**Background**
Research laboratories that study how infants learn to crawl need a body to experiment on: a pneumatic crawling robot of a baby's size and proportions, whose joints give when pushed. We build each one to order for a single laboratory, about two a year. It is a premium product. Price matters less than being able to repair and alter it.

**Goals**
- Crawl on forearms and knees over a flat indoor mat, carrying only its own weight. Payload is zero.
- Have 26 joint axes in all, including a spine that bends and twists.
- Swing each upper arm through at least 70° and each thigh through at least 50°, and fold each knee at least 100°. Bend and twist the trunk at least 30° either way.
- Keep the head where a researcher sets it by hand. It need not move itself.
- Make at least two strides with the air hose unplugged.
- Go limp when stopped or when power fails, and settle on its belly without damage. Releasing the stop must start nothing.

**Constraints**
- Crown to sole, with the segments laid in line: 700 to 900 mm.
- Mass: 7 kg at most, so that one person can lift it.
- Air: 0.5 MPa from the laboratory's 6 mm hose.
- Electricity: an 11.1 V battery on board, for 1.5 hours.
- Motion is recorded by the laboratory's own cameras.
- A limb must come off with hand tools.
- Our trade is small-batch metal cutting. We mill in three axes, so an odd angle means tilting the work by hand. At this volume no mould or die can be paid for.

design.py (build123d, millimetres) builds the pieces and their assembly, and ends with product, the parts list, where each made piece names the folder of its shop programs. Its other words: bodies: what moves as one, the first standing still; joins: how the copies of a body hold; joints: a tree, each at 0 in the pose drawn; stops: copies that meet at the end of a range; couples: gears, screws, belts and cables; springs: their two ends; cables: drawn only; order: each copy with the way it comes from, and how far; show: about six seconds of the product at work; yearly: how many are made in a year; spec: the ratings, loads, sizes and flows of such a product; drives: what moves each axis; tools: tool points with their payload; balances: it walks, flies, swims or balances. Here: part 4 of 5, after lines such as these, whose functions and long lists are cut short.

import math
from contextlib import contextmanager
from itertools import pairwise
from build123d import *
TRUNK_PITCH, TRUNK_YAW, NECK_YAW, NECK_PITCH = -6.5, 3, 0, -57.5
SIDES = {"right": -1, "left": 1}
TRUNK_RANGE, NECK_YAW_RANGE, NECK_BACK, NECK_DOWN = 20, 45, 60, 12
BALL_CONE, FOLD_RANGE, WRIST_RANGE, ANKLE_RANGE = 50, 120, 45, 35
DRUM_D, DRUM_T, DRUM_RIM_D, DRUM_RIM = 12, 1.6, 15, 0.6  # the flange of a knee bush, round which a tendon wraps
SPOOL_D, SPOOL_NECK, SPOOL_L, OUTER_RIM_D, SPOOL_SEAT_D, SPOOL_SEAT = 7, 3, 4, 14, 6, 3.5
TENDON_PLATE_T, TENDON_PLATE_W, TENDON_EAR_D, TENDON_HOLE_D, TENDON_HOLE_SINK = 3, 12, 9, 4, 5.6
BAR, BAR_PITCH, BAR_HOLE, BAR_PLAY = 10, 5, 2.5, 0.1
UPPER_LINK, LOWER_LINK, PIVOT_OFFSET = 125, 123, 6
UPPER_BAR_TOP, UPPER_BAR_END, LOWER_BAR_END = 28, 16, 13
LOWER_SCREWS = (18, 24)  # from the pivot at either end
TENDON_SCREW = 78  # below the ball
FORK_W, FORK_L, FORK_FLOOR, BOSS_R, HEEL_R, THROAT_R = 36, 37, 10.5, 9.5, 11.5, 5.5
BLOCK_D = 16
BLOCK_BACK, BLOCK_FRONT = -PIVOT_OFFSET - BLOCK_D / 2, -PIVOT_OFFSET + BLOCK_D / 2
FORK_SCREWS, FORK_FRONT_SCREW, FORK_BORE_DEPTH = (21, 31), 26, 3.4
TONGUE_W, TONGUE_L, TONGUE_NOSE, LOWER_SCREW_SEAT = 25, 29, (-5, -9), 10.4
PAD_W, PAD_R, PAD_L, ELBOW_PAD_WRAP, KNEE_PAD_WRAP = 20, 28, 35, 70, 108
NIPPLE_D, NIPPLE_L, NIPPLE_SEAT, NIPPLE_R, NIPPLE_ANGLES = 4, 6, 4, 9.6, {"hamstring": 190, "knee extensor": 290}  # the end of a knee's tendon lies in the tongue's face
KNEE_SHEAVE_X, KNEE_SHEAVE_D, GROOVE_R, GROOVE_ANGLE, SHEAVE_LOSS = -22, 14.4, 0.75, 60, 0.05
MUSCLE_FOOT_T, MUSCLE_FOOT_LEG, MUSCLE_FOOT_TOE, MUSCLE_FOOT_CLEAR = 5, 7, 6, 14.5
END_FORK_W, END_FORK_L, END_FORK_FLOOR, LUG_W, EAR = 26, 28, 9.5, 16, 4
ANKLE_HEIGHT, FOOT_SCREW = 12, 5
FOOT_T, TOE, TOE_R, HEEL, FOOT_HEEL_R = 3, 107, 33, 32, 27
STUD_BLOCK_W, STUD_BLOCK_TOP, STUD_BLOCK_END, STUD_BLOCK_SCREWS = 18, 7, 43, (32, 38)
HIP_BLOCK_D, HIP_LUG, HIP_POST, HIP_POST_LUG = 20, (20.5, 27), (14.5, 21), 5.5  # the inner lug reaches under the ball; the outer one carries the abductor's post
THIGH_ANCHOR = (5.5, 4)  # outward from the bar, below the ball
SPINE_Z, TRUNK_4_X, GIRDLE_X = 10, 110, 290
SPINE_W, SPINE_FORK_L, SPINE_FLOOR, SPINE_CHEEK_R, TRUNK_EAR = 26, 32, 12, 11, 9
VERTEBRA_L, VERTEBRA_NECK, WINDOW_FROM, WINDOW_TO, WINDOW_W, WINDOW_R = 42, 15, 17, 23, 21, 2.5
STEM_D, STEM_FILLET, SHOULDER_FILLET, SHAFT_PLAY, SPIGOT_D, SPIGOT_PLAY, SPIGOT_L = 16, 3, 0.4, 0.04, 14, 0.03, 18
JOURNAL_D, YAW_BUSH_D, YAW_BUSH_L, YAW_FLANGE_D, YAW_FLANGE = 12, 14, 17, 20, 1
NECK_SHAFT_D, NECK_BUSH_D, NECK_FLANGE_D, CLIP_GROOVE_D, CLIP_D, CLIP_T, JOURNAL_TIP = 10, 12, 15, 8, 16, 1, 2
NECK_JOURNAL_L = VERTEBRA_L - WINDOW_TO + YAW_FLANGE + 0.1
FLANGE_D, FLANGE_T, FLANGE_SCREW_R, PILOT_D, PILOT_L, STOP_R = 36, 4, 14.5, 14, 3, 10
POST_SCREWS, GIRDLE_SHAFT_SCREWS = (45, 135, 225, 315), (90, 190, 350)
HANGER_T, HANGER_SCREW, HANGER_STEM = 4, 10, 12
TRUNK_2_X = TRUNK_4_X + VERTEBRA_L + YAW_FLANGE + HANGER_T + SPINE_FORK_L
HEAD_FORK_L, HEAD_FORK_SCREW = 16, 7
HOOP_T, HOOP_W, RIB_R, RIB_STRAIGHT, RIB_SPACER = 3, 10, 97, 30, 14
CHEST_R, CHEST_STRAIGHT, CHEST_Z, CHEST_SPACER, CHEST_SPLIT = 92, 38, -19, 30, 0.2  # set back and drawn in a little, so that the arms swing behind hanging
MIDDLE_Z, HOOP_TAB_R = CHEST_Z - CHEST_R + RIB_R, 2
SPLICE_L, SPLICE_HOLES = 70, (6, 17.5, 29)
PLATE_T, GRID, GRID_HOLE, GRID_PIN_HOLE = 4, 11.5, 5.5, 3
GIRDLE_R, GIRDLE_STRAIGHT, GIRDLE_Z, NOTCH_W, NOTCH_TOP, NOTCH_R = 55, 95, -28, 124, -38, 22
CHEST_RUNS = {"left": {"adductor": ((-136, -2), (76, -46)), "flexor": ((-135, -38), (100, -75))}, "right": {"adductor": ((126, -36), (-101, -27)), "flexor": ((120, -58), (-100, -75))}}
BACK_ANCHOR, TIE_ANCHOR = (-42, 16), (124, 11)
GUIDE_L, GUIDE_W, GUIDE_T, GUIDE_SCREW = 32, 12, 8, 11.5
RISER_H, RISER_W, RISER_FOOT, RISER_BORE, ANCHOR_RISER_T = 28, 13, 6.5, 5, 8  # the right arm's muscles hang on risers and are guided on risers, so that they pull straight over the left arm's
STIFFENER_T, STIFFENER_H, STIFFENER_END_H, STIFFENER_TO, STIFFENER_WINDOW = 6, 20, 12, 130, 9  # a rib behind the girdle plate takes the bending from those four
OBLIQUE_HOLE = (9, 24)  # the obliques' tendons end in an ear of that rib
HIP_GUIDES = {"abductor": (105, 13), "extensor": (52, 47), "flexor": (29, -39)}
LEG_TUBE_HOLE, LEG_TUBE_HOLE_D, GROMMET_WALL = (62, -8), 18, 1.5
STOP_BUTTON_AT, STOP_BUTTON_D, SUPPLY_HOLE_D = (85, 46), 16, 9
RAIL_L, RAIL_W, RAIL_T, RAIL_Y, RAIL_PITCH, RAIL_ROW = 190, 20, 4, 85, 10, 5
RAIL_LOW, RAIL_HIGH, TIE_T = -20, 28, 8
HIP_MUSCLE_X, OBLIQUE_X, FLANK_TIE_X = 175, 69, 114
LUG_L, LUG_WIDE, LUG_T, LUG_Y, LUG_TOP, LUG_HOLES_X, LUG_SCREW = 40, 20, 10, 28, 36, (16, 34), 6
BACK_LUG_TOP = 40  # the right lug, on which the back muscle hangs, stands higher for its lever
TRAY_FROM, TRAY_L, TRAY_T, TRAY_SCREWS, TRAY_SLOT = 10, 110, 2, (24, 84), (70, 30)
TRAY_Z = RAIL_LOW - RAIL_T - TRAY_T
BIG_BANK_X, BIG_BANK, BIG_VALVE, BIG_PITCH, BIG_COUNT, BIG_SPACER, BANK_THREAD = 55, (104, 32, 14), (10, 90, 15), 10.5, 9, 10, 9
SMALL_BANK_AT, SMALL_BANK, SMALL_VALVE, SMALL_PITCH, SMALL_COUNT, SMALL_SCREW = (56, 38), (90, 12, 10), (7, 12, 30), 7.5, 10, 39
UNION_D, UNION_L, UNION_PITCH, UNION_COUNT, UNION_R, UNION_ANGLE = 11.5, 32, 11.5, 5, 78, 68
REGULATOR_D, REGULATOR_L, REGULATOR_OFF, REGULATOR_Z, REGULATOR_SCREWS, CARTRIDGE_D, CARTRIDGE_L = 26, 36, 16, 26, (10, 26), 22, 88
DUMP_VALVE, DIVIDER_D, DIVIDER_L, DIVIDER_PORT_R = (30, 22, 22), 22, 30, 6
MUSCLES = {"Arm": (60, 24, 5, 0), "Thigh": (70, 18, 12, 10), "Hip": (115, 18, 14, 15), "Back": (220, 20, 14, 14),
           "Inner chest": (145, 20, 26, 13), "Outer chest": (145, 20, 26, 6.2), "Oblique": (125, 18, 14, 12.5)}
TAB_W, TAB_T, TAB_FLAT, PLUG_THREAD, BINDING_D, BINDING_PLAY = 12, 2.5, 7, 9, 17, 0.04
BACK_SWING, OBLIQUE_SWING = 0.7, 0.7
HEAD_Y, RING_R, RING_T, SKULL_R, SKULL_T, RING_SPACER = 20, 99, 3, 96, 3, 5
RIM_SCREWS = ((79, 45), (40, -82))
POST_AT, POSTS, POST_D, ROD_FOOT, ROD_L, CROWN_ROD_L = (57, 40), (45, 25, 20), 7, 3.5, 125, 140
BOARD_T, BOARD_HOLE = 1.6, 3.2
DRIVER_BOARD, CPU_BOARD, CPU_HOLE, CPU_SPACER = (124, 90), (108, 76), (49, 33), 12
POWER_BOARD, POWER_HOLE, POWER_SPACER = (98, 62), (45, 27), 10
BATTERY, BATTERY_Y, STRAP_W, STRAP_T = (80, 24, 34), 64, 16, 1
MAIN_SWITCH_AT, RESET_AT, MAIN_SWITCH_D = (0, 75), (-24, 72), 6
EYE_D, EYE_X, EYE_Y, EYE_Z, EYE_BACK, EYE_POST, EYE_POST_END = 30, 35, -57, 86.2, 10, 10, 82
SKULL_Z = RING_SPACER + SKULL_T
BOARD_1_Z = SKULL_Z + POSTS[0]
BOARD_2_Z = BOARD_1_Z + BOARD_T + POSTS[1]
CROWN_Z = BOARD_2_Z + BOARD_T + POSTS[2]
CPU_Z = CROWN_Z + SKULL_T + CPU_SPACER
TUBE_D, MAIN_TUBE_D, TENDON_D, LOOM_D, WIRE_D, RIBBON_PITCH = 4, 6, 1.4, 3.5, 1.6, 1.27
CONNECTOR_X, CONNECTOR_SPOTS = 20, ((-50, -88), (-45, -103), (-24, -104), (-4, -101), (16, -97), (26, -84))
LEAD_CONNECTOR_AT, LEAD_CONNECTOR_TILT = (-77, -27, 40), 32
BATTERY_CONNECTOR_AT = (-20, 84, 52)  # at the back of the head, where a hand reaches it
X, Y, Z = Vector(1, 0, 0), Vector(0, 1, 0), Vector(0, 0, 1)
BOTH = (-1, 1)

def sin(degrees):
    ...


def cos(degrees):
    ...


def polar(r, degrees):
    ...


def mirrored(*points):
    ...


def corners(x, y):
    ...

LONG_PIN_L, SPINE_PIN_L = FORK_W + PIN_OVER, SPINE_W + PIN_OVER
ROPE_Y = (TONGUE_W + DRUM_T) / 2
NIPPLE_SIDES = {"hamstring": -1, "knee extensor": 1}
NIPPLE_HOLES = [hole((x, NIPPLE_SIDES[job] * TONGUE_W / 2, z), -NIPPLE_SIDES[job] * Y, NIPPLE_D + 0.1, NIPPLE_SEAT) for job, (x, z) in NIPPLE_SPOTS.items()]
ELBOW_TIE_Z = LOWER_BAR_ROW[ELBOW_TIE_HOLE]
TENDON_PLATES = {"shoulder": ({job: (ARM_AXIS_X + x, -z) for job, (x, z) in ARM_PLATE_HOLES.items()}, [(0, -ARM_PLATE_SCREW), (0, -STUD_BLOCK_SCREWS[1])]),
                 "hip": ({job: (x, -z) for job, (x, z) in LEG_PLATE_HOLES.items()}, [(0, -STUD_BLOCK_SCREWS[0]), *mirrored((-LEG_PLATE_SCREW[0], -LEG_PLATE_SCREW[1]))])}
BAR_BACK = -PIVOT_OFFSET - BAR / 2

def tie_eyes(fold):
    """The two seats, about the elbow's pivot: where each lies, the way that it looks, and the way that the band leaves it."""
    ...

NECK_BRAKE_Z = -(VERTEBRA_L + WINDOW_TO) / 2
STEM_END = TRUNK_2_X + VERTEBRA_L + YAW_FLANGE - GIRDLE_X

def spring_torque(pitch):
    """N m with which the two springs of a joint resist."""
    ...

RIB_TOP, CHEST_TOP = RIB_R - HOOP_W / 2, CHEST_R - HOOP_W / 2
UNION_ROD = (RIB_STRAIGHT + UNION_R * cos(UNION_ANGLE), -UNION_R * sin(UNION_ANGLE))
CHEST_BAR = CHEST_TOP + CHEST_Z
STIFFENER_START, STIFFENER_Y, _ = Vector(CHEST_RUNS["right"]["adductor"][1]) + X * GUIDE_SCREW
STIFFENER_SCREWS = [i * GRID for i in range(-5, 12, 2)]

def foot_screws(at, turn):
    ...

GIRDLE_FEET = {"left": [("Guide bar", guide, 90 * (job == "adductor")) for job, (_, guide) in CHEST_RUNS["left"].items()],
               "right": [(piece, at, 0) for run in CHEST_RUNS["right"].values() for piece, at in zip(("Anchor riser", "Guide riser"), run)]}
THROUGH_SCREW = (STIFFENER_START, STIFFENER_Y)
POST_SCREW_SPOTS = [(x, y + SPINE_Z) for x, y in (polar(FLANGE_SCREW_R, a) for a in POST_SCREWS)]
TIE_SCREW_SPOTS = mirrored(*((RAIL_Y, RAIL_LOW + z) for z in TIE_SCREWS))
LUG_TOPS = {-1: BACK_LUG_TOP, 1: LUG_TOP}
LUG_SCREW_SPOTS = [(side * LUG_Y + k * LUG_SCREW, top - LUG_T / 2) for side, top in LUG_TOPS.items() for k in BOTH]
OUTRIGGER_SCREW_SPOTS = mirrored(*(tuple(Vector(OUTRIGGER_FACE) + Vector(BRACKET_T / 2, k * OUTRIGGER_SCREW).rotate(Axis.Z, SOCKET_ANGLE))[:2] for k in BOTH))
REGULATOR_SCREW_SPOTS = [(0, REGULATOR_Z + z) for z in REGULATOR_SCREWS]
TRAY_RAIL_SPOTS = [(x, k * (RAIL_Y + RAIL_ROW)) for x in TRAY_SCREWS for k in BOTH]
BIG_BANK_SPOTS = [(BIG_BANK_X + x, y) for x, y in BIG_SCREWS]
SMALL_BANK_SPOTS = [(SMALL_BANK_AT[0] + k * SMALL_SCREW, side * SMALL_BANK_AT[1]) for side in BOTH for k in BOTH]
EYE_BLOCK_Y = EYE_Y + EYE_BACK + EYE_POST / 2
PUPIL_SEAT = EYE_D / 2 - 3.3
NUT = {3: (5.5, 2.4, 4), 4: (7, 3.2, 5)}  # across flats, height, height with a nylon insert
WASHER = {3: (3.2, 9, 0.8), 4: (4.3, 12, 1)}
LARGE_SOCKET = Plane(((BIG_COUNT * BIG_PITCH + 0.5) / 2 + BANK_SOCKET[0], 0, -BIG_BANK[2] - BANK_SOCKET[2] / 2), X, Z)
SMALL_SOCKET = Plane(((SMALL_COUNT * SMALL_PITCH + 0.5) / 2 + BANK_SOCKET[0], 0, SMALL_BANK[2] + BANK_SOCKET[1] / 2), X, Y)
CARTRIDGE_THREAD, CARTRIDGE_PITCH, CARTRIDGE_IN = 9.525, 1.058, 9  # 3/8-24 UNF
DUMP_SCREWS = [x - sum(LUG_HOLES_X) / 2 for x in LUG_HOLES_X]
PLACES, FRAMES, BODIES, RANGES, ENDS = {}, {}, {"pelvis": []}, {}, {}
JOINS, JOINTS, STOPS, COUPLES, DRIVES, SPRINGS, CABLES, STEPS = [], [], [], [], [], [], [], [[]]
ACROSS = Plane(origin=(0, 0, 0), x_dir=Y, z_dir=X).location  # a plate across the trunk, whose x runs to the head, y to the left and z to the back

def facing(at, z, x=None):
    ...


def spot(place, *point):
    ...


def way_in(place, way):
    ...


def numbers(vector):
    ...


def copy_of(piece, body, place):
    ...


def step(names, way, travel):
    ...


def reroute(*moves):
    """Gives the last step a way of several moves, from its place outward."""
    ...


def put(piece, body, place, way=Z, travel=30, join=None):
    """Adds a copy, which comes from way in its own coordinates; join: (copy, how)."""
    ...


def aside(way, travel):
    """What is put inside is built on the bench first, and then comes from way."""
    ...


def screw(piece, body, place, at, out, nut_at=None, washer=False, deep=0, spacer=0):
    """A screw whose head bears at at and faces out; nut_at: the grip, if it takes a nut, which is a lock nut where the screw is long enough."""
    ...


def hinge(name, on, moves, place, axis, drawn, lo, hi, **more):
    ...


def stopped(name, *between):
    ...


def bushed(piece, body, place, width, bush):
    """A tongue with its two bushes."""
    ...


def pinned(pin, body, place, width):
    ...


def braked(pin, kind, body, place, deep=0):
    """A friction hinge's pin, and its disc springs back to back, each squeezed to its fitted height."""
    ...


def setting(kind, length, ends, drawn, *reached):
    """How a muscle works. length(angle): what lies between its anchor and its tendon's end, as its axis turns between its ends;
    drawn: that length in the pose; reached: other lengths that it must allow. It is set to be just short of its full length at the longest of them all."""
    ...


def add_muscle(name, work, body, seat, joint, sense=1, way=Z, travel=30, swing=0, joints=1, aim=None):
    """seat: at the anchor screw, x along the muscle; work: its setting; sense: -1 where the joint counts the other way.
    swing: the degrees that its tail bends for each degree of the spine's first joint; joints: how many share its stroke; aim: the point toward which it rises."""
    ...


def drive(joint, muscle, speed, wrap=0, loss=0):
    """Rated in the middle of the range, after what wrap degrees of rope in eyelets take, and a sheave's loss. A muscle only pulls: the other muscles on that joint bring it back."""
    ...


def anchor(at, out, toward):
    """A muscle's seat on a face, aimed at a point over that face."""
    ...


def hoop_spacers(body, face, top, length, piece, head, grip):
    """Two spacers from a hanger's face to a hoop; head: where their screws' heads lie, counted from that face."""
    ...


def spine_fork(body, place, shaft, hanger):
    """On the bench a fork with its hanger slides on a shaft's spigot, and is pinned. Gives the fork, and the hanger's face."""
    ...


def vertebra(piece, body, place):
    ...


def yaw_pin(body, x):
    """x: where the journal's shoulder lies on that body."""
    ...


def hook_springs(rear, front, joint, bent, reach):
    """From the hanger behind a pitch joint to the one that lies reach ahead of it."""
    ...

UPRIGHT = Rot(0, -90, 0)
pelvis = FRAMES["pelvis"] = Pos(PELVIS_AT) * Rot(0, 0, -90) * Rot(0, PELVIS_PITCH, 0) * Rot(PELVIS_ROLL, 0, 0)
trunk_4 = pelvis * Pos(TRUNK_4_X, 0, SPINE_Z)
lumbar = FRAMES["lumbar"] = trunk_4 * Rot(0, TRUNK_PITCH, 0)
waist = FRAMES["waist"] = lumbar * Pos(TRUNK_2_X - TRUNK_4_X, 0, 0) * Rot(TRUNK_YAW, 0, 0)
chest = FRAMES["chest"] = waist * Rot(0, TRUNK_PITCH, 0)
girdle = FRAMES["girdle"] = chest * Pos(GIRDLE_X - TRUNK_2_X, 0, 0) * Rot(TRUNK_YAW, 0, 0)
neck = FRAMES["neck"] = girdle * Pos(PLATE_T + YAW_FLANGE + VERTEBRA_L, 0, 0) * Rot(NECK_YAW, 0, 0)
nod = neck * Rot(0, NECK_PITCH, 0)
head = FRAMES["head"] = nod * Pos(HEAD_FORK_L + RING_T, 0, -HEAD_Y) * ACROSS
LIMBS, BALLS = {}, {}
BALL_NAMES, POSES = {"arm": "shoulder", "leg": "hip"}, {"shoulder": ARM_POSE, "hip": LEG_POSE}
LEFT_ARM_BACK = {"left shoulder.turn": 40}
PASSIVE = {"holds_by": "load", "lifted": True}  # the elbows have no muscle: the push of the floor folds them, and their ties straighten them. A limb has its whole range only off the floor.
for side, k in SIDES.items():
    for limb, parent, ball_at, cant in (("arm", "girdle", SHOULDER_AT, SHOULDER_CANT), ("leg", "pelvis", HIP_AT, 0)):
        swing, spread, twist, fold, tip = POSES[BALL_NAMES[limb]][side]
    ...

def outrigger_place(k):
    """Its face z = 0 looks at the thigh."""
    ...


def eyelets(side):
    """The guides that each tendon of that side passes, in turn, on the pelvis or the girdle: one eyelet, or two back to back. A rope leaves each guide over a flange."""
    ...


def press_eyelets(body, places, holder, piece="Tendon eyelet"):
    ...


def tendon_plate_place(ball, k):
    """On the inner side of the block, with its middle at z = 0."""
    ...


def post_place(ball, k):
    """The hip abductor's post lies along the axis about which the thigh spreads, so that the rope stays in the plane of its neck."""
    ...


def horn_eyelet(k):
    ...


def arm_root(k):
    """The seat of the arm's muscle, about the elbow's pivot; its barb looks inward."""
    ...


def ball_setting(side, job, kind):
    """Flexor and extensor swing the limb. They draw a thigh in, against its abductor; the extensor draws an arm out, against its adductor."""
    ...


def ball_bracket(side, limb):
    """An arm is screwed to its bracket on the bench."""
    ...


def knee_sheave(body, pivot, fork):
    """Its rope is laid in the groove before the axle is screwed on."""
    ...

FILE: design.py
def build_limb(side, limb):
    """A limb is built on the bench, with the ends of its tendons; the ball stud, which spins in its socket, is then screwed into its block."""
    ball, _, upper, _, stud, fold, tip = LIMBS[side, limb]
    k, leg, top = SIDES[side], limb == "leg", FRAMES[upper]
    middle, lower, last, end = (f"{side} {n}" for n in (("knee", "shank", "ankle", "foot") if leg else ("elbow", "forearm", "wrist", "hand")))
    bone = top * Rot(0, 0, 180 * leg)  # x is the side toward which the limb folds
    pivot = FRAMES[middle] = bone * Pos(PIVOT_OFFSET, 0, -UPPER_LINK)
    below = FRAMES[lower] = pivot * Rot(0, -fold, 0)
    tip_pivot = below * Pos(-PIVOT_OFFSET, 0, -LOWER_LINK) * Rot(0, 0, 180 * leg)
    tip_fork = tip_pivot * Rot(0, 0, 90 - 90 * k)  # its disc springs lie on the inner side
    FRAMES[end] = tip_pivot * Rot(0, tip, 0)
    swing = ANKLE_RANGE if leg else WRIST_RANGE
    clear = {"after": LEFT_ARM_BACK} if middle == "left elbow" else {}
    hinge(middle, upper, lower, pivot, -Y, fold, 0, FOLD_RANGE, **({} if leg else PASSIVE), **clear)

    with aside(way_in(stud, Z), 12):
        fork = put("Knee fork" if leg else "Limb fork", upper, pivot)
        if leg:
            knee_sheave(upper, pivot, fork)
        put("Upper bar", upper, bone * Pos(0, 0, -UPPER_BAR_TOP), -X, 20)
        for z, j in ((z, j) for z in FORK_SCREWS for j in BOTH):
            screw("Black screw M3x14", upper, pivot, (-PIVOT_OFFSET, j * (FORK_W / 2 - FORK_BORE_DEPTH), z), j * Y)
        block = put("Hip block" if leg else f"{side.title()} shoulder block", upper, top * Rot(0, 0, 90 * k * leg), Z, 20)
        post, inner = top * post_place(BALL_NAMES[limb], k), top * tendon_plate_place(BALL_NAMES[limb], k)
        put("Tendon post" if leg else "Outer post", upper, post, travel=6)
        screw("Button screw M3x12" if leg else "Button screw M3x16", upper, post, (0, 0, SPOOL_L), Z)
        put(f"{limb.title()} tendon plate", upper, inner * Pos(0, 0, -TENDON_PLATE_T / 2), k * Z, 8)
        for at in TENDON_PLATES[BALL_NAMES[limb]][1]:
            into_bar = "Cap screw M3x25" if leg else "Cap screw M3x20"
            screw(into_bar if -at[1] in STUD_BLOCK_SCREWS else "Button screw M3x10", upper, inner, (*at, k * TENDON_PLATE_T / 2), k * Z)
        screw("Button screw M3x12", upper, top, (0, k * (BAR / 2 + SPOOL_NECK), -TENDON_SCREW), k * Y, washer=True, spacer=SPOOL_NECK)
        if leg:
            screw("Flat screw M3x10", upper, top, (0, k * STUD_BLOCK_W / 2, -STUD_BLOCK_SCREWS[1]), k * Y)
            screw("Black button screw M3x16", upper, pivot, (BLOCK_FRONT, 0, FORK_FRONT_SCREW), X, (BLOCK_D + BAR) / 2)
        else:
            press_eyelets(upper, [horn_eyelet(k)], block)
            with aside(way_in(pivot, -X), 20):
                put("Muscle foot", upper, pivot * Plane.XZ.offset(-BAR / 2).location)
                add_muscle(f"{side} shoulder extensor", ball_setting(side, "shoulder extensor", "Arm"), upper, pivot * arm_root(k), f"{ball}.turn", way=X)
                screw("Button screw M3x16", upper, pivot * arm_root(k), (-MUSCLE_FOOT_T - SPOOL_NECK, 0, 0), -X, washer=True, spacer=SPOOL_NECK)
            screw("Black button screw M3x20", upper, pivot, (BLOCK_FRONT, 0, FORK_FRONT_SCREW), X)
            drive(f"{ball}.turn", f"{side} shoulder extensor", 120, 70)
        with aside(way_in(pivot, -Z), 40):
            tongue, _ = bushed("Limb tongue", lower, below, TONGUE_W, "Knee bush" if leg else "Limb bush")
            for h in NIPPLE_HOLES * leg:
                put("Rope nipple", lower, below * facing(Vector(h["at"]) + Vector(h["along"]) * NIPPLE_SEAT, -Vector(h["along"])), travel=8)
            put("Lower bar", lower, below * Pos(-PIVOT_OFFSET, 0, -LOWER_BAR_END), -Z, 20)
            end_fork = put("End fork", lower, tip_fork, -Z, 20)
            for z, j in ((z, j) for z in LOWER_SCREWS for j in BOTH):
                screw("Black screw M3x10", lower, below, (-PIVOT_OFFSET, j * LOWER_SCREW_SEAT, -z), j * Y)
                screw("Black screw M3x10", lower, tip_pivot, (0, j * LOWER_SCREW_SEAT, z), j * Y)
            put("Knee pad" if leg else "Elbow pad", lower, below * Plane.XZ.offset(-PAD_W / 2).location, -X, 10, (tongue, "glue"))
            if not leg:
                screw("Button screw M3x10", lower, below, (BAR_BACK - SPOOL_NECK, 0, -LOWER_BAR_END - ELBOW_TIE_Z), -X, washer=True, spacer=SPOOL_NECK)
            with aside(way_in(tip_pivot, -Z), 25):
                lug, bushes = bushed("Foot lug" if leg else "Hand", end, FRAMES[end], LUG_W, "Friction bush")
                if leg:
                    sole = FRAMES[end] * Pos(0, 0, -ANKLE_HEIGHT - FOOT_T)
                    foot = put("Foot plate", end, sole, -Z, 10)
                    for j in BOTH:
                        screw("Flat screw M3x8", end, sole, (j * FOOT_SCREW, 0, 0), -Z)
                    put("Toe pad", end, sole * Pos(0, 0, FOOT_T), join=(foot, "glue"))
                    put("Foot wrap", end, sole, None, join=(foot, "glue"))
            braked("Short pin", "Wrist", lower, tip_fork)
        pinned("Long pin", upper, pivot, LONG_PIN_L)
        if leg:  # this one starts on the thigh
            for job, out, sense in (("knee extensor", X, 1), ("hamstring", -X, -1)):
                at = out * HIP_BLOCK_D / 2 + Vector(0, k * THIGH_ANCHOR[0], -THIGH_ANCHOR[1])
                aim = spot(pivot, KNEE_SHEAVE_X - (DRUM_D + TENDON_D) / 2, ROPE_Y, 0) if job == "knee extensor" else None
                seat = top * anchor(at, out, (0, -NIPPLE_SIDES[job] * ROPE_Y, (0 if aim else UPPER_BAR_END) - UPPER_LINK))
                length = lambda a: sense * math.radians(a) * (DRUM_D + TENDON_D) / 2
                add_muscle(f"{side} {job}", setting("Thigh", length, (0, FOLD_RANGE), length(fold)), upper, seat, middle, travel=8, aim=aim)
                screw("Button screw M3x10", upper, seat, (0, 0, TAB_T), Z, washer=True)
            drive(middle, f"{side} knee extensor", 150, loss=SHEAVE_LOSS)
        else:  # the tie's holes are stretched over the two washers
            first, second = (numbers(spot(pivot * Plane.XZ.location, at + out * SPOOL_NECK / 2)) for at, out, _ in tie_eyes(fold))
            SPRINGS.append({"copy": put(f"{side.title()} elbow tie", upper, pivot, None), "from": [upper, first], "to": [lower, second]})
    hinge(last, lower, end, tip_pivot, Y, tip, -swing, swing, holds_by=[bushes[k < 0], end_fork], lifted=True)
    stopped(middle, fork, tongue)
    stopped(last, end_fork, lug)


# Pelvis
plate = pelvis * ACROSS
pelvis_plate = put("Pelvis plate", "pelvis", plate * Pos(0, 0, -PLATE_T))
press_eyelets("pelvis", [eyelets(side)[f"hip {job}"][0][0] for side in SIDES for job in HIP_GUIDES], pelvis_plate)
for at in mirrored(LEG_TUBE_HOLE):
    put("Grommet", "pelvis", plate * Pos(*at, -PLATE_T), travel=10, join=(pelvis_plate, "snap"))
stop_button = plate * facing((*STOP_BUTTON_AT, -PLATE_T), -Z)
put("Stop button", "pelvis", stop_button, travel=40)
put("Stop button nut", "pelvis", plate * Pos(STOP_BUTTON_AT), travel=35)
with aside(way_in(pelvis, X), 30):
    lower_fork, rear_face = spine_fork("pelvis", trunk_4 * UPRIGHT, put("Pelvis post", "pelvis", plate * Pos(0, SPINE_Z)), "Rib hanger")
for at in POST_SCREW_SPOTS:
    screw("Cap screw M3x8", "pelvis", plate, (*at, -PLATE_T), -Z)
for k in BOTH:
    put("Muscle lug", "pelvis", pelvis * Pos(LUG_L / 2, k * LUG_Y, LUG_TOPS[k] - LUG_T), X)
for at in LUG_SCREW_SPOTS:
    screw("Black screw M3x10", "pelvis", plate, (*at, -PLATE_T), -Z)
for side, k in SIDES.items():
    ball_bracket(side, "leg")
    with aside(way_in(pelvis, -X), 20):
        press_eyelets("pelvis", eyelets(side)["hip abductor"][1], put("Outrigger", "pelvis", pelvis * outrigger_place(k)))
for at in OUTRIGGER_SCREW_SPOTS:
    screw("Black screw M3x10", "pelvis", plate, (*at, 0), Z)
regulator = pelvis * Pos(-PLATE_T - REGULATOR_OFF, 0, REGULATOR_Z)
put("Regulator", "pelvis", regulator, -X, 20)
for at in REGULATOR_SCREW_SPOTS:
    screw("Cap screw M4x12", "pelvis", plate, (*at, 0), Z)
put("CO2 cartridge", "pelvis", regulator * facing((0, 0, CARTRIDGE_IN), -Z), travel=15)
dump_valve = pelvis * Pos(sum(LUG_HOLES_X) / 2, LUG_Y, LUG_TOP)
put("Dump valve", "pelvis", dump_valve, X, 20)
for x in DUMP_SCREWS:
    screw("Cap screw M4x14", "pelvis", dump_valve, (x, 0, -LUG_T), -Z)
divider = dump_valve * Pos(DUMP_VALVE[0] / 2, 0, DUMP_VALVE[2] / 2) * ACROSS
put("Air divider", "pelvis", divider, travel=10)

# Lower spine
with aside(way_in(lumbar, X), 30):
    lower_vertebra, _ = vertebra("Vertebra", "lumbar", lumbar * UPRIGHT)
    with aside(way_in(lumbar, X), 35):
        upper_fork, _ = spine_fork("waist", waist * UPRIGHT, put("Waist shaft", "waist", waist * Pos(-SPINE_FORK_L, 0, 0) * ACROSS), "Waist hanger")
    stopped("trunk 3 yaw", yaw_pin("waist", -SPINE_FORK_L - HANGER_T), lower_vertebra)
pinned("Spine pin", "pelvis", trunk_4 * UPRIGHT, SPINE_PIN_L)
stopped("trunk 4 pitch", lower_fork, lower_vertebra)

# Valve cage
for k in BOTH:
    with aside(way_in(pelvis, X), 20):
        for x in (TIE_T / 2, RAIL_L - TIE_T / 2):
            if x > TIE_T:
                put("Rail", "pelvis", pelvis * Pos(RAIL_L / 2, k * RAIL_Y, RAIL_LOW - RAIL_T), -Z)
            put("Rail tie", "pelvis", pelvis * Pos(x, k * RAIL_Y, RAIL_LOW))
        put("Rail", "pelvis", pelvis * Pos(RAIL_L / 2, k * RAIL_Y, RAIL_HIGH))
        for x, row in ((x, row) for x in (TIE_T / 2, RAIL_L - TIE_T / 2) for row in BOTH):
            screw("Button screw M3x10", "pelvis", pelvis, (x, k * RAIL_Y + row * RAIL_ROW, RAIL_HIGH + RAIL_T), Z)
            screw("Button screw M3x10", "pelvis", pelvis, (x, k * RAIL_Y + row * RAIL_ROW, RAIL_LOW - RAIL_T), -Z)
for at in TIE_SCREW_SPOTS:
    screw("Cap screw M4x12", "pelvis", plate, (*at, -PLATE_T), -Z)
tray = pelvis * Pos(0, 0, TRAY_Z)
large_bank = tray * Pos(BIG_BANK_X, 0, -BIG_SPACER)  # the hip flexors pass between its valves and the tray
BIG_STATIONS = [(i - (BIG_COUNT - 1) / 2) * BIG_PITCH for i in range(BIG_COUNT)]
BIG_SIDES = [(-1, 1)[i % 2] for i in range(BIG_COUNT)]
with aside(way_in(pelvis, -Z), 90):
    put("Valve tray", "pelvis", tray)
    for k in BOTH:
        bank = tray * Pos(SMALL_BANK_AT[0], k * SMALL_BANK_AT[1], TRAY_T)
        valves = [copy_of("Small bank relief valve" if i < 0 else "Small valve", "pelvis", bank * Pos((i - (SMALL_COUNT - 1) / 2) * SMALL_PITCH, 0, SMALL_BANK[2])) for i in range(-1, SMALL_COUNT)]
        step([copy_of("Small manifold", "pelvis", bank), *valves, copy_of("Small bank plug", "pelvis", bank * SMALL_SOCKET.location)], way_in(pelvis, Z), 20)
    for at in SMALL_BANK_SPOTS:
        screw("Button screw M3x8", "pelvis", tray, (*at, 0), -Z)
    for at in BIG_BANK_SPOTS:
        put(f"Metal spacer {BIG_SPACER}", "pelvis", tray * Pos(*at, -BIG_SPACER), -Z)
    valves = [copy_of("Large valve", "pelvis", large_bank * Pos(x, 0, -BIG_BANK[2])) for x in BIG_STATIONS]
    elbows = [copy_of("Valve elbow", "pelvis", large_bank * Pos(x, 0, -BIG_BANK[2] - BIG_VALVE[2]) * Rot(0, 0, 90 - 90 * k)) for x, k in zip(BIG_STATIONS, BIG_SIDES)]
    valves.append(copy_of("Large bank relief valve", "pelvis", large_bank * facing((BIG_STATIONS[-1], BIG_BANK[1] / 2, -BIG_BANK[2] / 2), Y, X)))
    step([copy_of("Large manifold", "pelvis", large_bank), *valves, *elbows, copy_of("Large bank plug", "pelvis", large_bank * LARGE_SOCKET.location * Rot(180, 0, 0))], way_in(pelvis, -Z), 20)
    for at in BIG_BANK_SPOTS:
        screw("Cap screw M3x20", "pelvis", tray, (*at, TRAY_T), Z)
for at in TRAY_RAIL_SPOTS:
    screw("Button screw M3x10", "pelvis", tray, (*at, 0), -Z, TRAY_T + RAIL_T)

# Hip muscles
for side, k in SIDES.items():
    faces = {"extensor": (RAIL_HIGH + RAIL_T, Z, Z, 45), "abductor": (RAIL_HIGH, -Z, k * Y, 45), "flexor": (RAIL_LOW - RAIL_T, -Z, -X, 0)}
    for job, (z, out, way, travel) in faces.items():
        seat = pelvis * anchor((HIP_MUSCLE_X, k * RAIL_Y, z), out, (0, k * HIP_GUIDES[job][0], z))
        axis, sense = ("lean", k) if job == "abductor" else ("turn", 1)
        add_muscle(f"{side} hip {job}", ball_setting(side, f"hip {job}", "Hip"), "pelvis", seat, f"{side} hip.{axis}", sense, way, travel)
    reroute(way_in(pelvis, -Z) * 2.2, way_in(seat, -X) * 190)  # the flexor: clear of the rail's screws, then in under the tray
    put("Washer M4", "pelvis", pelvis * facing((HIP_MUSCLE_X, k * RAIL_Y, RAIL_HIGH - TAB_T), -Z), travel=3)
    screw("Button screw M4x20", "pelvis", pelvis, (HIP_MUSCLE_X, k * RAIL_Y, RAIL_HIGH + RAIL_T + TAB_T), Z, RAIL_T + 2 * TAB_T + WASHER[4][2], True)
    screw("Button screw M4x14", "pelvis", pelvis, (HIP_MUSCLE_X, k * RAIL_Y, RAIL_LOW - RAIL_T - TAB_T), -Z, RAIL_T + TAB_T, True)
    drive(f"{side} hip.turn", f"{side} hip flexor", 120, 50)
    drive(f"{side} hip.lean", f"{side} hip abductor", 120, 170)

# Rib hoop, unions and upper spine
rear_hoop = rear_face * Pos(0, 0, RIB_SPACER)
put("Rib hoop", "pelvis", rear_hoop, travel=130)
hoop_spacers("pelvis", rear_face, RIB_TOP, RIB_SPACER, "Cap screw M3x30", RIB_SPACER + HOOP_T, HANGER_T + RIB_SPACER + HOOP_T)
UNIONS = {}
for side, k in SIDES.items():
    rod = rear_hoop * Pos(k * UNION_ROD[0], UNION_ROD[1], HOOP_T)
    row = NUT[3][1] + UNION_COUNT * UNION_PITCH
    put("Union rod", "pelvis", rod * Pos(0, 0, row + 3), travel=12)
    put("Nut M3", "pelvis", rod * facing((0, 0, -HOOP_T), -Z), travel=8)
    put("Nut M3", "pelvis", rod, travel=80)
    UNIONS[side] = [rod * facing((0, 0, NUT[3][1] + (i + 0.5) * UNION_PITCH), (k * sin(UNION_ANGLE), cos(UNION_ANGLE), 0), Z) for i in range(UNION_COUNT)]
    for place in UNIONS[side]:
        put("Union", "pelvis", place, X, 80)
    put("Nut M3", "pelvis", rod * Pos(0, 0, row), travel=8)
hook_springs("pelvis", "waist", trunk_4, waist * Pos(TRUNK_4_X - TRUNK_2_X, 0, 0), VERTEBRA_L + YAW_FLANGE)
reroute(way_in(pelvis, Z) * 8, way_in(pelvis, Y) * 21, way_in(pelvis, X) * 100)  # the ventral one: in over the tray, and down into its slot
chest_face = chest * Pos(VERTEBRA_L, 0, 0) * ACROSS
with aside(way_in(chest, X), 30):
    upper_vertebra, _ = vertebra("Vertebra", "chest", chest * UPRIGHT)
    put("Chest hanger", "chest", chest_face)
    for at in corners(HANGER_SCREW, HANGER_SCREW):
        screw("Flat screw M3x10", "chest", chest_face, (*at, HANGER_T), Z)
pinned("Spine pin", "waist", waist * UPRIGHT, SPINE_PIN_L)
stopped("trunk 2 pitch", upper_fork, upper_vertebra)
hook_springs("waist", "chest", waist, chest, VERTEBRA_L)

# Middle hoop and chest hoop; each goes over the hanger, and then down behind it
hoop, over_hanger = chest_face * Pos(0, CHEST_Z, -CHEST_SPACER - 2 * HOOP_T), (way_in(chest, Z) * (HOOP_W + 4), way_in(chest, X) * 120)
put("Middle hoop", "chest", hoop * Pos(0, MIDDLE_Z - CHEST_Z, -HOOP_T))
reroute(*over_hanger)
with aside(way_in(chest, X), 120):
    put("Splice bar", "chest", hoop * Pos(0, -CHEST_TOP, HOOP_T))
    for turn in (0, 180):
        put("Chest hoop half", "chest", hoop * Rot(0, 0, turn), -Z)
    put("Splice bar", "chest", hoop * Pos(0, CHEST_TOP, HOOP_T))
    for x, y in (*corners(SPLICE_HOLES[0], CHEST_TOP), *corners(SPLICE_HOLES[2], CHEST_TOP)):
        screw("Black screw M3x6", "chest", hoop, (x, y, 2 * HOOP_T), Z)
reroute(*over_hanger)
hoop_spacers("chest", chest_face, CHEST_BAR, -CHEST_SPACER, "Cap screw M3x50", HANGER_T, HANGER_T + CHEST_SPACER + 3 * HOOP_T)


# Trunk muscles. The back muscle arches the spine, both obliques bend it, and one alone twists it; the ratings are those of each joint of a pair
def trunk_span(start, end, pitch, yaw):
    """From a point of the pelvis to one of the girdle, with each joint of a pair at these angles."""
    bend = Rot(0, pitch, 0)
    ahead = Pos(TRUNK_4_X, 0, SPINE_Z) * bend * Pos(TRUNK_2_X - TRUNK_4_X, 0, 0) * Rot(yaw, 0, 0) * bend * Pos(GIRDLE_X - TRUNK_2_X, 0, 0) * Rot(yaw, 0, 0)
    return (spot(ahead, *end) - Vector(start)).length


back_root, back_edge = (LUG_HOLES_X[0], -LUG_Y, BACK_LUG_TOP), (0, BACK_ANCHOR[0], GIRDLE_Z + GIRDLE_R + TAB_T / 2)  # its braid goes over the girdle's edge
back_length = lambda pitch: trunk_span(back_root, back_edge, pitch, 0)
work = setting("Back", back_length, (-TRUNK_RANGE, TRUNK_RANGE), back_length(TRUNK_PITCH))
add_muscle("back muscle", work, "pelvis", pelvis * anchor(back_root, Z, (GIRDLE_X, BACK_ANCHOR[0], BACK_LUG_TOP)), "trunk 2 pitch", way=X, travel=290, swing=BACK_SWING, joints=2,
           aim=spot(girdle, *back_edge))
screw("Button screw M4x20", "pelvis", pelvis, Vector(back_root) + Z * TAB_T, Z, LUG_T + TAB_T, True)
# It is rated from the arched stop to straight, by what the springs leave of its torque
ENDS["back muscle"]["torques"] = [torque - spring_torque(TRUNK_RANGE * (1 - i / 5)) for i, torque in enumerate(ENDS["back muscle"]["torques"][:6])]

oblique_length = lambda pitch, yaw: trunk_span((OBLIQUE_X, RAIL_Y, RAIL_LOW + MUSCLES["Oblique"][3]), (-OBLIQUE_HOLE[1], OBLIQUE_HOLE[0], STIFFENER_Y), pitch, yaw)  # of the left one
for side, k in SIDES.items():
    work = setting("Oblique", lambda yaw: oblique_length(0, yaw), (-TRUNK_RANGE, TRUNK_RANGE), oblique_length(TRUNK_PITCH, k * TRUNK_YAW), oblique_length(-TRUNK_RANGE, 0))
    seat = pelvis * anchor((OBLIQUE_X, k * RAIL_Y, RAIL_LOW), Z, (GIRDLE_X - OBLIQUE_HOLE[1], k * OBLIQUE_HOLE[0], RAIL_LOW))
    add_muscle(f"{side} oblique", work, "pelvis", seat, "trunk 1 yaw", k, X + k * Y / 10, 220, OBLIQUE_SWING, 2, spot(girdle, -OBLIQUE_HOLE[1], k * OBLIQUE_HOLE[0], STIFFENER_Y))
    put("Washer M4", "pelvis", seat * Pos(0, 0, TAB_T), travel=3)
    screw("Button screw M4x14", "pelvis", seat, (0, 0, -RAIL_T), -Z, RAIL_T + TAB_T + WASHER[4][2])
drive("trunk 2 pitch", "back muscle", 60)
drive("trunk 1 yaw", "right oblique", 60)

# Shoulder girdle
plate = girdle * ACROSS
guides = {at: eyelets(side)[f"shoulder {job}"][0] for side, runs in CHEST_RUNS.items() for job, (_, at) in runs.items()}

def girdle_foot(piece, at, turn):
    """A guide bar or a riser, with its eyelet if it guides a tendon, and its screws."""
    foot, bar = plate * Pos(*at, PLATE_T) * Rot(0, 0, turn), piece == "Guide bar"
    place = foot if bar else foot * Plane.XZ.offset(-(GUIDE_W if at in guides else ANCHOR_RISER_T) / 2).location
    if at in guides:
        with aside(way_in(plate, Z), 20):
            press_eyelets("girdle", guides[at][:1], put(piece, "girdle", place))
    else:
        put(piece, "girdle", place, Y)
    for at in foot_screws(at, turn):
        screw(f"Black button screw M3x{12 if bar else 16 if at == THROUGH_SCREW else 10}", "girdle", plate, (*at, PLATE_T + (GUIDE_T if bar else RISER_FOOT)), Z)


with aside(way_in(girdle, X), 110):
    girdle_plate = put("Girdle plate", "girdle", plate)
    girdle_shaft = put("Girdle shaft", "girdle", plate, -Z, 35)
    for a in GIRDLE_SHAFT_SCREWS:
        screw("Flat screw M3x8", "girdle", plate, (*polar(FLANGE_SCREW_R, a), PLATE_T), Z)
    stiffener = plate * facing((0, STIFFENER_Y - STIFFENER_T / 2, 0), Y, X)
    put("Girdle stiffener", "girdle", stiffener, Y, 20)
    for x in STIFFENER_SCREWS:
        screw("Flat screw M3x10", "girdle", plate, (x, STIFFENER_Y, PLATE_T), Z)
    for job, piece in (("adductor", "Tendon eyelet"), ("flexor", "Short eyelet")):
        press_eyelets("girdle", [guides[runs[job][1]][1] for runs in CHEST_RUNS.values()], girdle_plate, piece)
    for side in SIDES:
        ball_bracket(side, "arm")
    for side, kind, high in (("left", "Inner chest", PLATE_T), ("right", "Outer chest", PLATE_T + RISER_H)):
        for foot in GIRDLE_FEET[side]:
            girdle_foot(*foot)
        for job, (at, guide) in CHEST_RUNS[side].items():
            seat = plate * anchor((*at, high), Z, (*guide, high))
            axis, sense = ("lean", SIDES[side]) if job == "adductor" else ("turn", 1)
            add_muscle(f"{side} shoulder {job}", ball_setting(side, f"shoulder {job}", kind), "girdle", seat, f"{side} shoulder.{axis}", sense, Z, 50)
            screw("Button screw M4x14", "girdle", seat, (0, 0, TAB_T), Z, (PLATE_T + TAB_T) * (side == "left"), True)
        drive(f"{side} shoulder.lean", f"{side} shoulder adductor", 120, 230)
    for at in (BACK_ANCHOR, *mirrored(TIE_ANCHOR)):
        put("Braid tab", "girdle", plate * Pos(*at, PLATE_T), travel=8)
        screw("Button screw M4x14", "girdle", plate, (*at, PLATE_T + TAB_T), Z, PLATE_T + TAB_T, True)
stopped("trunk 1 yaw", yaw_pin("girdle", STEM_END), upper_vertebra)

# Neck
place = neck * Rot(0, 90, 0)
with aside(way_in(neck, X), 40):
    neck_vertebra, neck_bushes = vertebra("Neck vertebra", "neck", place)
    stop_pin = put("Stop pin", "neck", place * Pos(STOP_R, 0, -VERTEBRA_L - PLATE_T), -Z, 12, (neck_vertebra, "press"))
put("Shaft clip", "girdle", place * facing((0, 0, NECK_JOURNAL_L - VERTEBRA_L - YAW_FLANGE + 0.02), Z, Y), -X, 25)
neck_brake = put("Neck brake screw", "neck", place * facing((-(NECK_SHAFT_D - SHAFT_PLAY) / 2 - 8, 0, NECK_BRAKE_Z), -X), travel=12)

# Head
RODS = {at: ("Crown rod", CROWN_ROD_L) if at == (-POST_AT[0], POST_AT[1]) else ("Head rod", ROD_L) for at in corners(*POST_AT)}
rod_foot = RING_SPACER - ROD_FOOT
place = nod * Rot(0, 90, 0)
with aside(way_in(nod, X), 40):
    head_fork = put("Head fork", "head", place)
    put("Head ring", "head", head * Pos(0, 0, -RING_T))
    for k in BOTH:
        screw("Flat screw M3x10", "head", place, (k * HEAD_FORK_SCREW, 0, SPINE_FLOOR), -Z, HEAD_FORK_L - SPINE_FLOOR + RING_T)
    for at in mirrored(*RIM_SCREWS):
        put(f"Metal spacer {RING_SPACER}", "head", head * Pos(at), travel=10)
    with aside(way_in(head, Z), 30):
        skull_plate = put("Skull plate", "head", head * Pos(0, 0, RING_SPACER))
        for at in corners(*POWER_HOLE):
            put(f"White spacer {POWER_SPACER}", "head", head * Pos(*at, SKULL_Z), travel=10)
        put("Power board", "head", head * Pos(0, 0, SKULL_Z + POWER_SPACER))
        for at in corners(*POWER_HOLE):
            screw("Cap screw M3x20", "head", head, (*at, RING_SPACER), -Z, SKULL_T + POWER_SPACER + BOARD_T)
        battery = put("Battery", "head", head * Pos(0, BATTERY_Y, SKULL_Z), travel=40)
        strap = put("Battery strap", "head", head * Pos(0, BATTERY_Y, SKULL_Z), None, join=(battery, "tie"))
        JOINS.append([strap, skull_plate, "tie"])
        for at, (piece, length) in RODS.items():
            put(piece, "head", head * Pos(*at, rod_foot + length), travel=12)
            put("Nut M3", "head", head * facing((*at, RING_SPACER), -Z), travel=8)
        for z, length, turn in zip((SKULL_Z, BOARD_1_Z + BOARD_T, BOARD_2_Z + BOARD_T), POSTS, (0, 180, None)):
            for at in RODS:
                put(f"White spacer {length}", "head", head * Pos(*at, z), travel=CROWN_ROD_L)
            if turn is not None:
                put("Driver board", "head", head * Pos(0, 0, z + length) * Rot(0, 0, turn), travel=CROWN_ROD_L)
        with aside(way_in(head, Z), 70):
            put("Crown plate", "head", head * Pos(0, 0, CROWN_Z))
            main_switch, reset_button = (head * Pos(*at, CROWN_Z) for at in (MAIN_SWITCH_AT, RESET_AT))
            for piece, seat in (("Main switch", main_switch), ("Reset button", reset_button)):
                put(piece, "head", seat, -Z, 22)
                put(f"{piece} nut", "head", seat * Pos(0, 0, SKULL_T), travel=18)
            for k in BOTH:
                put("Eye block", "head", head * Pos(k * EYE_X, EYE_BLOCK_Y, EYE_POST_END), -Z)
                screw("Button screw M3x10", "head", head, (k * EYE_X, EYE_BLOCK_Y, CROWN_Z + SKULL_T), Z)
                eye = head * facing((k * EYE_X, EYE_Y, EYE_Z), -Y)
                put("Eye", "head", eye, travel=50)
                screw("Black screw M3x30", "head", eye, (0, 0, PUPIL_SEAT), Z)
            for at in corners(*CPU_HOLE):
                put(f"White spacer {CPU_SPACER}", "head", head * Pos(*at, CROWN_Z + SKULL_T), travel=10)
            put("Controller board", "head", head * Pos(0, 0, CPU_Z))
            for at in corners(*CPU_HOLE):
                screw("Cap screw M3x20", "head", head, (*at, CPU_Z + BOARD_T), Z, BOARD_T + CPU_SPACER + SKULL_T)
        for at, (_, length) in RODS.items():
            put("Nut M3", "head", head * Pos(*at, CROWN_Z + SKULL_T), travel=45)
            for count in (2, 1):  # locked against each other, these cover the end of the rod
                put("Nut M3", "head", head * Pos(*at, rod_foot + length - 1 - count * NUT[3][1]), travel=8)
    for at in mirrored(*RIM_SCREWS):
        screw("Button screw M3x16", "head", head, (*at, -RING_T), -Z, RING_T + SKULL_Z)
braked("Neck pin", "Neck", "head", place, 70)
hinge("neck yaw", "girdle", "neck", neck * Pos(10 - VERTEBRA_L, 0, 0), X, NECK_YAW, -NECK_YAW_RANGE, NECK_YAW_RANGE, holds_by=[neck_brake, girdle_shaft],
      after={"neck pitch": -NECK_PITCH})
hinge("neck pitch", "neck", "head", neck, Y, NECK_PITCH, -NECK_BACK, NECK_DOWN, holds_by=[neck_bushes[0], head_fork], after=LEFT_ARM_BACK)
stopped("neck yaw", stop_pin, girdle_plate)
stopped("neck pitch", neck_vertebra, head_fork)

# Legs
for side in SIDES:
    build_limb(side, "leg")

CONNECTORS = [girdle * facing((CONNECTOR_X, y, z), -Z, Y) for y, z in CONNECTOR_SPOTS]
for place in CONNECTORS:
    put("Valve connector", "girdle", place, Y, 15)
lead_connector = head * facing(LEAD_CONNECTOR_AT, -X, (0, -cos(LEAD_CONNECTOR_TILT), -sin(LEAD_CONNECTOR_TILT)))
put("Lead connector", "head", lead_connector, Z, 15)
battery_connector = head * facing(BATTERY_CONNECTOR_AT, Y, Z)
put("Battery connector", "head", battery_connector, Z, 15)

# ---------------------------------------------------------------- tendons, tubes and wires
# Supply rails, all on the power board:
#   11.1 V from the 3S battery, 2 A: through its plug behind the head, J1 and fuse F1. The main switch on the crown (J6) lets it on the yellow wires of J2 and J3 to the driver boards' own 5 V regulators.
#   11.1 V for the coils, 1 A (one of each muscle's two at a time, the banks' relief valves and the dump valve): through relay K1 and transistor Q2, each held by its own contact
#     of the stop button behind the pelvis (J5, four cores of the stop cable). K1 holds itself: after a stop, or after switching on, the rail stays dead until the reset button on the crown (J7) is pressed.
#     It goes on the red wires of J2 and J3 to the driver boards, and on the stop cable's other two cores to the dump valve, which has its flyback diode on the board.
#   5 V, 0.15 A: from regulator U1 through J4 and the three-wire lead to the controller. The third wire tells it of the coils' rail: when that drops it clears every output, and waits for Start.
# The stop cable has the only Micro-Fit plug, and the reset lead the only PH plug; the two driver leads alone fit each other's sockets, and are wired alike.
# The controller shifts the valve states through its two ribbons into the driver boards, which have 24 outputs of 0.2 A each, with flyback diodes.
# Each of the six valve ribbons carries eight outputs and two coil commons, and goes on as a loom, or one of them as two, from its connector at the chest to the plug of a bank:
#   three to the large bank (18 coils of 30 mA: hips, knee extensors, back), three to the small banks (20 coils of 42 mA: shoulders, hamstrings, obliques); each bank's relief valve takes one more output.
# There are no sensors or encoders, and no drive has a brake.
# Air, 0.5 MPa: cartridge or hose, regulator, dump valve, divider, the three banks, one tube to each muscle. Filling every muscle takes 2.5 l; the cartridge holds 8 l, and the hose feeds longer runs.
# A shut valve holds its muscle however far the supply sags, since the non-return valves lead to a relief gallery of their own, which the bank's relief valve keeps shut.
# The stop button, the main switch, the fuse or a flat battery drops the dump valve and the relief valves: the first vents the supply, and the others every muscle.

# The way of each tube, loom, ribbon and braid between its ends: a body, then points on it
WAYS = {
    "right arm tail": ("right upper arm", (-29, 0, -16)),
    "right knee tail": ("right thigh", (35, -10, -128), "right shank", (-24, 4, 31)),
    "right flank tie": ("girdle", (5, -151, 9), (-13, -168, 5), "chest", (28, -153, -3), "waist", (-18, -132, -1), "pelvis", (140, -114, 22)),
    "right shin tie": ("right shank", (-25, 0, -66), (-28, 0, -95)),
    "right calf tie": ("right shank", (10, 0, -75), (14, 0, -104)),
    "left arm tail": ("left upper arm", (-29, 0, -14)),
    "left knee tail": ("left thigh", (30, -11, -134), "left shank", (-15, 2, 24)),
    "left flank tie": ("girdle", (6, 153, 13), (-11, 173, 7), "chest", (25, 158, -4), "waist", (-18, 132, -1), "pelvis", (140, 114, 22)),
    "left shin tie": ("left shank", (-25, 0, -66), (-28, 0, -96)),
    "left calf tie": ("left shank", (10, 0, -75), (14, 0, -104)),
    "back tail": ("girdle", (-2, -42, 30.2), (6, -42, 29.5)),
    "supply": (),
    "board lead": ("head", (6, 77, 46), (11, 64, 51), (3, 48, 47), (-5, 37, 44), (-22, 27, 46)),
    "main switch lead": ("head", (3, 70, 72), (11, 60, 60), (20, 46, 51), (28, 31, 42)),
    "reset lead": ("head", (-19, 67, 70), (-5, 53, 55), (10, 37, 47), (16, 28, 40)),
    "stop cable": ("head", (45, -18, 48), (76, -26, 22), (77, -5, -30), (76, 37, 20), "girdle", (21, 69, 66), (-8, 62, 59), "chest", (70, 62, 40), (41, 67, 25), "waist",
        (3, 63, 29), "lumbar", (53, 56, 53), "pelvis", (123, 61, 83), (91, 76, 74), (63, 84, 55)),
    "dump valve lead": ("pelvis", (38, 81, 53), (40, 70, 59), (32, 55, 64)),
    "large bank feed": ("pelvis", (92, 26, 32), (109, 23, 16), (123, 18, -3), (131, 12, -22), (128, 4, -39)),
    "right bank feed": ("pelvis", (88, 14, 54), (101, -2, 56), (112, -15, 47), (121, -24, 30), (126, -30, 9), (122, -35, -10)),
    "left bank feed": ("pelvis", (94, 34, 41), (112, 35, 25), (122, 36, 5), (119, 37, -12)),
    # Each knee extensor's tube keeps a loop under the tray, which it pays out through its grommet as the thigh swings back
    "right knee extensor": ("pelvis", (15, -32, -73), (24, -52, -73), (36, -63, -69), (45, -72, -52), (41, -68, -30), (26, -63, -16), (9, -59, -7), (-6, -60, -11)),
    "left knee extensor": ("pelvis", (25, 31, -73), (35, 51, -69), (37, 65, -54), (35, 69, -34), (24, 70, -22), (5, 63, -12), (-10, 63, -14), "left thigh", (17, 1, 12)),
    "back muscle": ("pelvis", (33, -37, -71), (31, -50, -62), (29, -56, -45), (25, -56, -28), (19, -56, -11), (11, -55, 10), (5, -48, 31), (8, -35, 48)),
    "left hip abductor": ("pelvis", (53, 35, -75), (66, 48, -73), (82, 53, -66), (96, 51, -58), (107, 48, -52), (119, 46, -46), (134, 46, -38), (152, 53, -24),
        (169, 62, -8), (178, 72, 3), (177, 81, 10)),
    "right hip abductor": ("pelvis", (57, -36, -74), (66, -49, -73), (85, -51, -65), (99, -52, -55), (111, -50, -47), (124, -48, -40), (137, -49, -32), (153, -54, -22),
        (171, -59, -9), (179, -69, 1), (178, -80, 9)),
    "left hip extensor": ("pelvis", (76, 33, -73), (97, 39, -69), (117, 41, -59), (135, 45, -46), (153, 48, -32), (170, 54, -17), (183, 60, 2), (190, 67, 24),
        (186, 78, 41)),
    "right hip extensor": ("pelvis", (84, -31, -72), (103, -39, -67), (120, -42, -58), (136, -45, -47), (152, -49, -33), (170, -55, -16), (183, -61, 2), (189, -67, 25),
        (185, -79, 41)),
    "left hip flexor": ("pelvis", (106, 35, -71), (131, 43, -77), (155, 50, -74), (177, 58, -64), (188, 72, -53), (182, 82, -43)),
    "right hip flexor": ("pelvis", (107, -32, -73), (126, -42, -75), (150, -50, -75), (173, -58, -68), (188, -73, -57), (183, -83, -45)),
    "right union 1": ("pelvis", (33, -69, -6), (41, -88, -4), (55, -107, -10), (72, -111, -21), (89, -96, -28), (109, -90, -43), (130, -102, -35), (125, -98, 0),
        (102, -118, -1), (107, -113, -47), (106, -95, -57)),
    "right hamstring": ("pelvis", (100, -32, -86), (84, -30, -92), (66, -40, -76), (66, -56, -54), (56, -61, -34), (44, -66, -20), (24, -66, -11), (2, -65, -8),
        "right thigh", (9, -15, 20), (-14, -14, 14)),
    "right union 2": ("pelvis", (44, -65, -15), (48, -86, -8), (63, -104, -4), (81, -108, -7), (101, -103, -21), (117, -108, -37), (136, -130, -34), (125, -136, 3),
        (112, -112, 0), (119, -102, -40), (118, -94, -51)),
    "right oblique": ("pelvis", (119, -33, -69), (130, -26, -58), (133, -39, -34), (123, -52, -16), (106, -55, 0), (83, -56, 6), (55, -61, 8), (48, -76, 2),
        (57, -86, -5)),
    "right union 3": ("pelvis", (55, -62, -17), (57, -82, -13), (68, -98, -12), (87, -106, -16), (110, -111, -27), (131, -121, -33), (149, -130, -17), (140, -122, 7),
        (125, -105, -1), (129, -98, -32), (129, -91, -49)),
    "right shoulder extensor": ("pelvis", (142, -26, -90), (167, -6, -83), "waist", (-13, -9, -70), "chest", (9, -13, -51), (38, -33, -58), (47, -61, -68),
        (40, -82, -87), "right upper arm", (-18, 17, -52), (-13, 13, -77), (-23, 29, -111)),
    "right union 4": ("pelvis", (76, -56, -19), (91, -68, -18), (105, -79, -16), (119, -97, -18), (129, -110, -31), (139, -126, -37), (146, -142, -22), (139, -132, 2),
        (131, -110, -5), (139, -104, -36), (141, -94, -52)),
    "right shoulder adductor": ("pelvis", (173, -31, -100), "waist", (-3, -67, -110), "chest", (5, -98, -95), (15, -116, -63), (13, -130, -31), "waist", (12, -134, 4),
        (9, -121, 36), (6, -99, 62), (9, -70, 74), (15, -37, 66), (16, -3, 56), (19, 31, 59), "chest", (34, 65, 63), (48, 95, 56), (64, 121, 40), (82, 145, 25),
        "girdle", (6, 161, -3), (32, 150, -24), (41, 128, -34)),
    "right union 5": ("pelvis", (91, -56, -20), (105, -63, -21), (121, -75, -17), (135, -95, -17), (147, -116, -30), (164, -133, -27), (169, -133, -5), (159, -115, 2),
        (150, -102, -19), (152, -94, -48)),
    "right shoulder flexor": ("waist", (-27, -48, -128), (-4, -71, -118), "chest", (-10, -95, -94), (5, -118, -70), "waist", (14, -135, -37), (8, -137, -1),
        (4, -126, 28), (6, -97, 55), (-6, -73, 77), (-10, -38, 67), (1, -1, 56), (6, 31, 59), (12, 61, 58), (21, 90, 49), "chest", (43, 113, 23), (61, 137, 1), "girdle",
        (-17, 157, -25), (10, 160, -42), (33, 144, -54), (41, 121, -58)),
    "left union 1": ("pelvis", (30, 62, -11), (38, 84, -6), (53, 101, -10), (72, 105, -19), (97, 101, -35), (136, 114, -45), (134, 125, -4), (105, 110, -1),
        (105, 96, -39), (105, 87, -52)),
    "left hamstring": ("pelvis", (102, 32, -87), (87, 31, -95), (68, 40, -81), (69, 51, -56), (58, 61, -40), (47, 63, -23), (30, 65, -15), (9, 65, -8), (-13, 65, -3),
        "left thigh", (-9, 0, 32), (-19, 3, 14)),
    "left union 2": ("pelvis", (43, 64, -15), (48, 86, -7), (62, 104, -5), (80, 111, -14), (100, 103, -31), (117, 106, -39), (144, 115, -32), (142, 118, -1),
        (117, 111, 1), (109, 101, -31), (115, 92, -49)),
    "left oblique": ("pelvis", (120, 31, -68), (133, 27, -59), (137, 40, -35), (123, 51, -16), (106, 54, -1), (82, 54, 9), (55, 64, 7), (52, 76, 0), (61, 84, -6)),
    "left union 3": ("pelvis", (55, 62, -16), (57, 82, -12), (67, 98, -11), (88, 107, -16), (109, 110, -26), (132, 119, -37), (149, 130, -27), (147, 130, -5),
        (129, 117, -1), (121, 105, -20), (126, 96, -49)),
    "left shoulder extensor": ("pelvis", (146, 26, -82), (163, 13, -71), "waist", (-21, -12, -75), (7, -5, -67), "chest", (10, 18, -66), (28, 33, -64), (37, 55, -62),
        (52, 77, -69), "left upper arm", (-13, -27, -36), (-9, -8, -60), (-13, -17, -83), (-22, -28, -113)),
    "left union 4": ("pelvis", (76, 56, -19), (91, 68, -18), (106, 78, -16), (121, 94, -16), (132, 106, -26), (139, 106, -44), (141, 95, -55)),
    "left shoulder adductor": ("pelvis", (170, 34, -99), "waist", (-4, 49, -118), "chest", (2, 80, -107), (13, 103, -83), (15, 108, -48), (17, 111, -13), (25, 105, 20),
        (37, 85, 45), (50, 59, 59), (65, 28, 63), (79, -5, 60), (84, -38, 58), (80, -69, 52), (75, -102, 35), "girdle", (-24, -130, 24), (-6, -153, 4), (13, -143, -4)),
    "left union 5": ("pelvis", (91, 55, -19), (105, 64, -19), (121, 75, -17), (135, 92, -15), (149, 112, -23), (157, 115, -40), (157, 100, -56)),
    "left shoulder flexor": ("pelvis", (173, 22, -79), "chest", (26, 46, -106), (26, 30, -135), (-7, -12, -121), (1, -55, -114), (15, -77, -101), (10, -89, -48),
        (27, -121, -35), (55, -148, -34), "girdle", (-12, -159, -26), (13, -145, -31)),
    "right ribbon 1": ("head", (-77, 20, 84), (-85, 17, 48), (-77, 13, 5), "girdle", (93, -84, -29), (88, -62, -53), (57, -30, -69), (47, -41, -85)),
    "right ribbon 2": ("head", (-77, 0, 84), (-85, 0, 48), (-77, -1, 5), "girdle", (102, -84, -32), (93, -59, -55), (57, -27, -71), (48, -38, -96)),
    "right ribbon 3": ("head", (-77, -20, 84), (-86, -17, 48), (-78, -13, 3), "girdle", (107, -86, -46), (99, -58, -56), (60, -23, -72), (48, -24, -98)),
    "left ribbon 1": ("head", (75, -20, 59), (86, -16, 36), (79, -14, 4), "girdle", (101, 24, -23), (92, -12, -36), (63, -17, -55), (57, -19, -79), (45, -9, -97)),
    "left ribbon 2": ("head", (76, 0, 59), (86, 0, 35), (77, -1, 4), "girdle", (95, 22, -24), (90, -9, -44), (65, -14, -57), (58, -18, -78), (47, 2, -95)),
    "left ribbon 3": ("head", (75, 20, 59), (85, 17, 36), (76, 12, 4), "girdle", (90, 20, -26), (88, -9, -51), (65, -14, -59), (59, -16, -80), (46, 10, -85)),
    "loom 1": ("girdle", (-16, -43, -92), (-45, -35, -97), "chest", (26, -38, -95), (5, -67, -90), "waist", (-6, -71, -76), "lumbar", (52, -49, -46), (30, -38, -20)),
    "loom 2": ("girdle", (-18, -27, -105), (-45, -9, -93), "chest", (32, -20, -75), (14, -50, -72), "waist", (-5, -61, -76), (-32, -48, -79), "lumbar", (28, -20, -76)),
    "loom 3": ("girdle", (-18, -8, -106), (-43, 8, -94), "chest", (36, 0, -73), (21, -30, -71), "waist", (4, -47, -77), (-25, -38, -81), "lumbar", (30, -13, -77)),
    "loom 4": ("girdle", (-19, 9, -103), (-45, 24, -92), "chest", (36, 20, -66), (21, -10, -57), "waist", (6, -30, -68), (-23, -26, -79), "lumbar", (30, -4, -76)),
    "loom 5": ("girdle", (-19, 14, -92), "chest", (50, 16, -92), (30, -4, -79), (4, -27, -99), "waist", (-17, -39, -78), (-25, -45, -55), "lumbar", (32, -40, -33)),
    "loom 6": ("girdle", (-16, 30, -100), (-45, 36, -105), "chest", (30, 27, -103), (16, 7, -91), "waist", (-9, 4, -69), "lumbar", (48, 29, -48), "pelvis",
        (136, 46, -12)),
    "loom 7": ("girdle", (-17, 35, -91), (-43, 41, -95), "chest", (34, 42, -89), (14, 33, -78), "waist", (0, 28, -64), (-23, 30, -50), "lumbar", (39, 38, -33), "pelvis",
        (133, 43, -3)),
    "left driver data": ("head", (-62, 0, 125), (-69, 0, 104), (-69, 0, 80)),
    "left driver power": ("head", (-27, -22, 44), (-52, -8, 45), (-72, 10, 55), (-68, 21, 77)),
    "right driver data": ("head", (61, 0, 127), (70, 0, 115), (67, 0, 99)),
    "right driver power": ("head", (-5, -34, 46), (-10, -54, 57), (-14, -59, 77), (-4, -44, 94), (15, -31, 96), (32, -25, 97), (51, -24, 98)),
    "logic power": ("head", (-40, -18, 42), (-57, -3, 30), (-71, -6, 21)),
    "controller power": ("head", (-82, -48, 69), (-89, -49, 95), (-84, -43, 118), (-67, -33, 136)),
    "battery lead": ("head", (-52, 67, 21), (-55, 74, 34), (-47, 81, 46)),
}
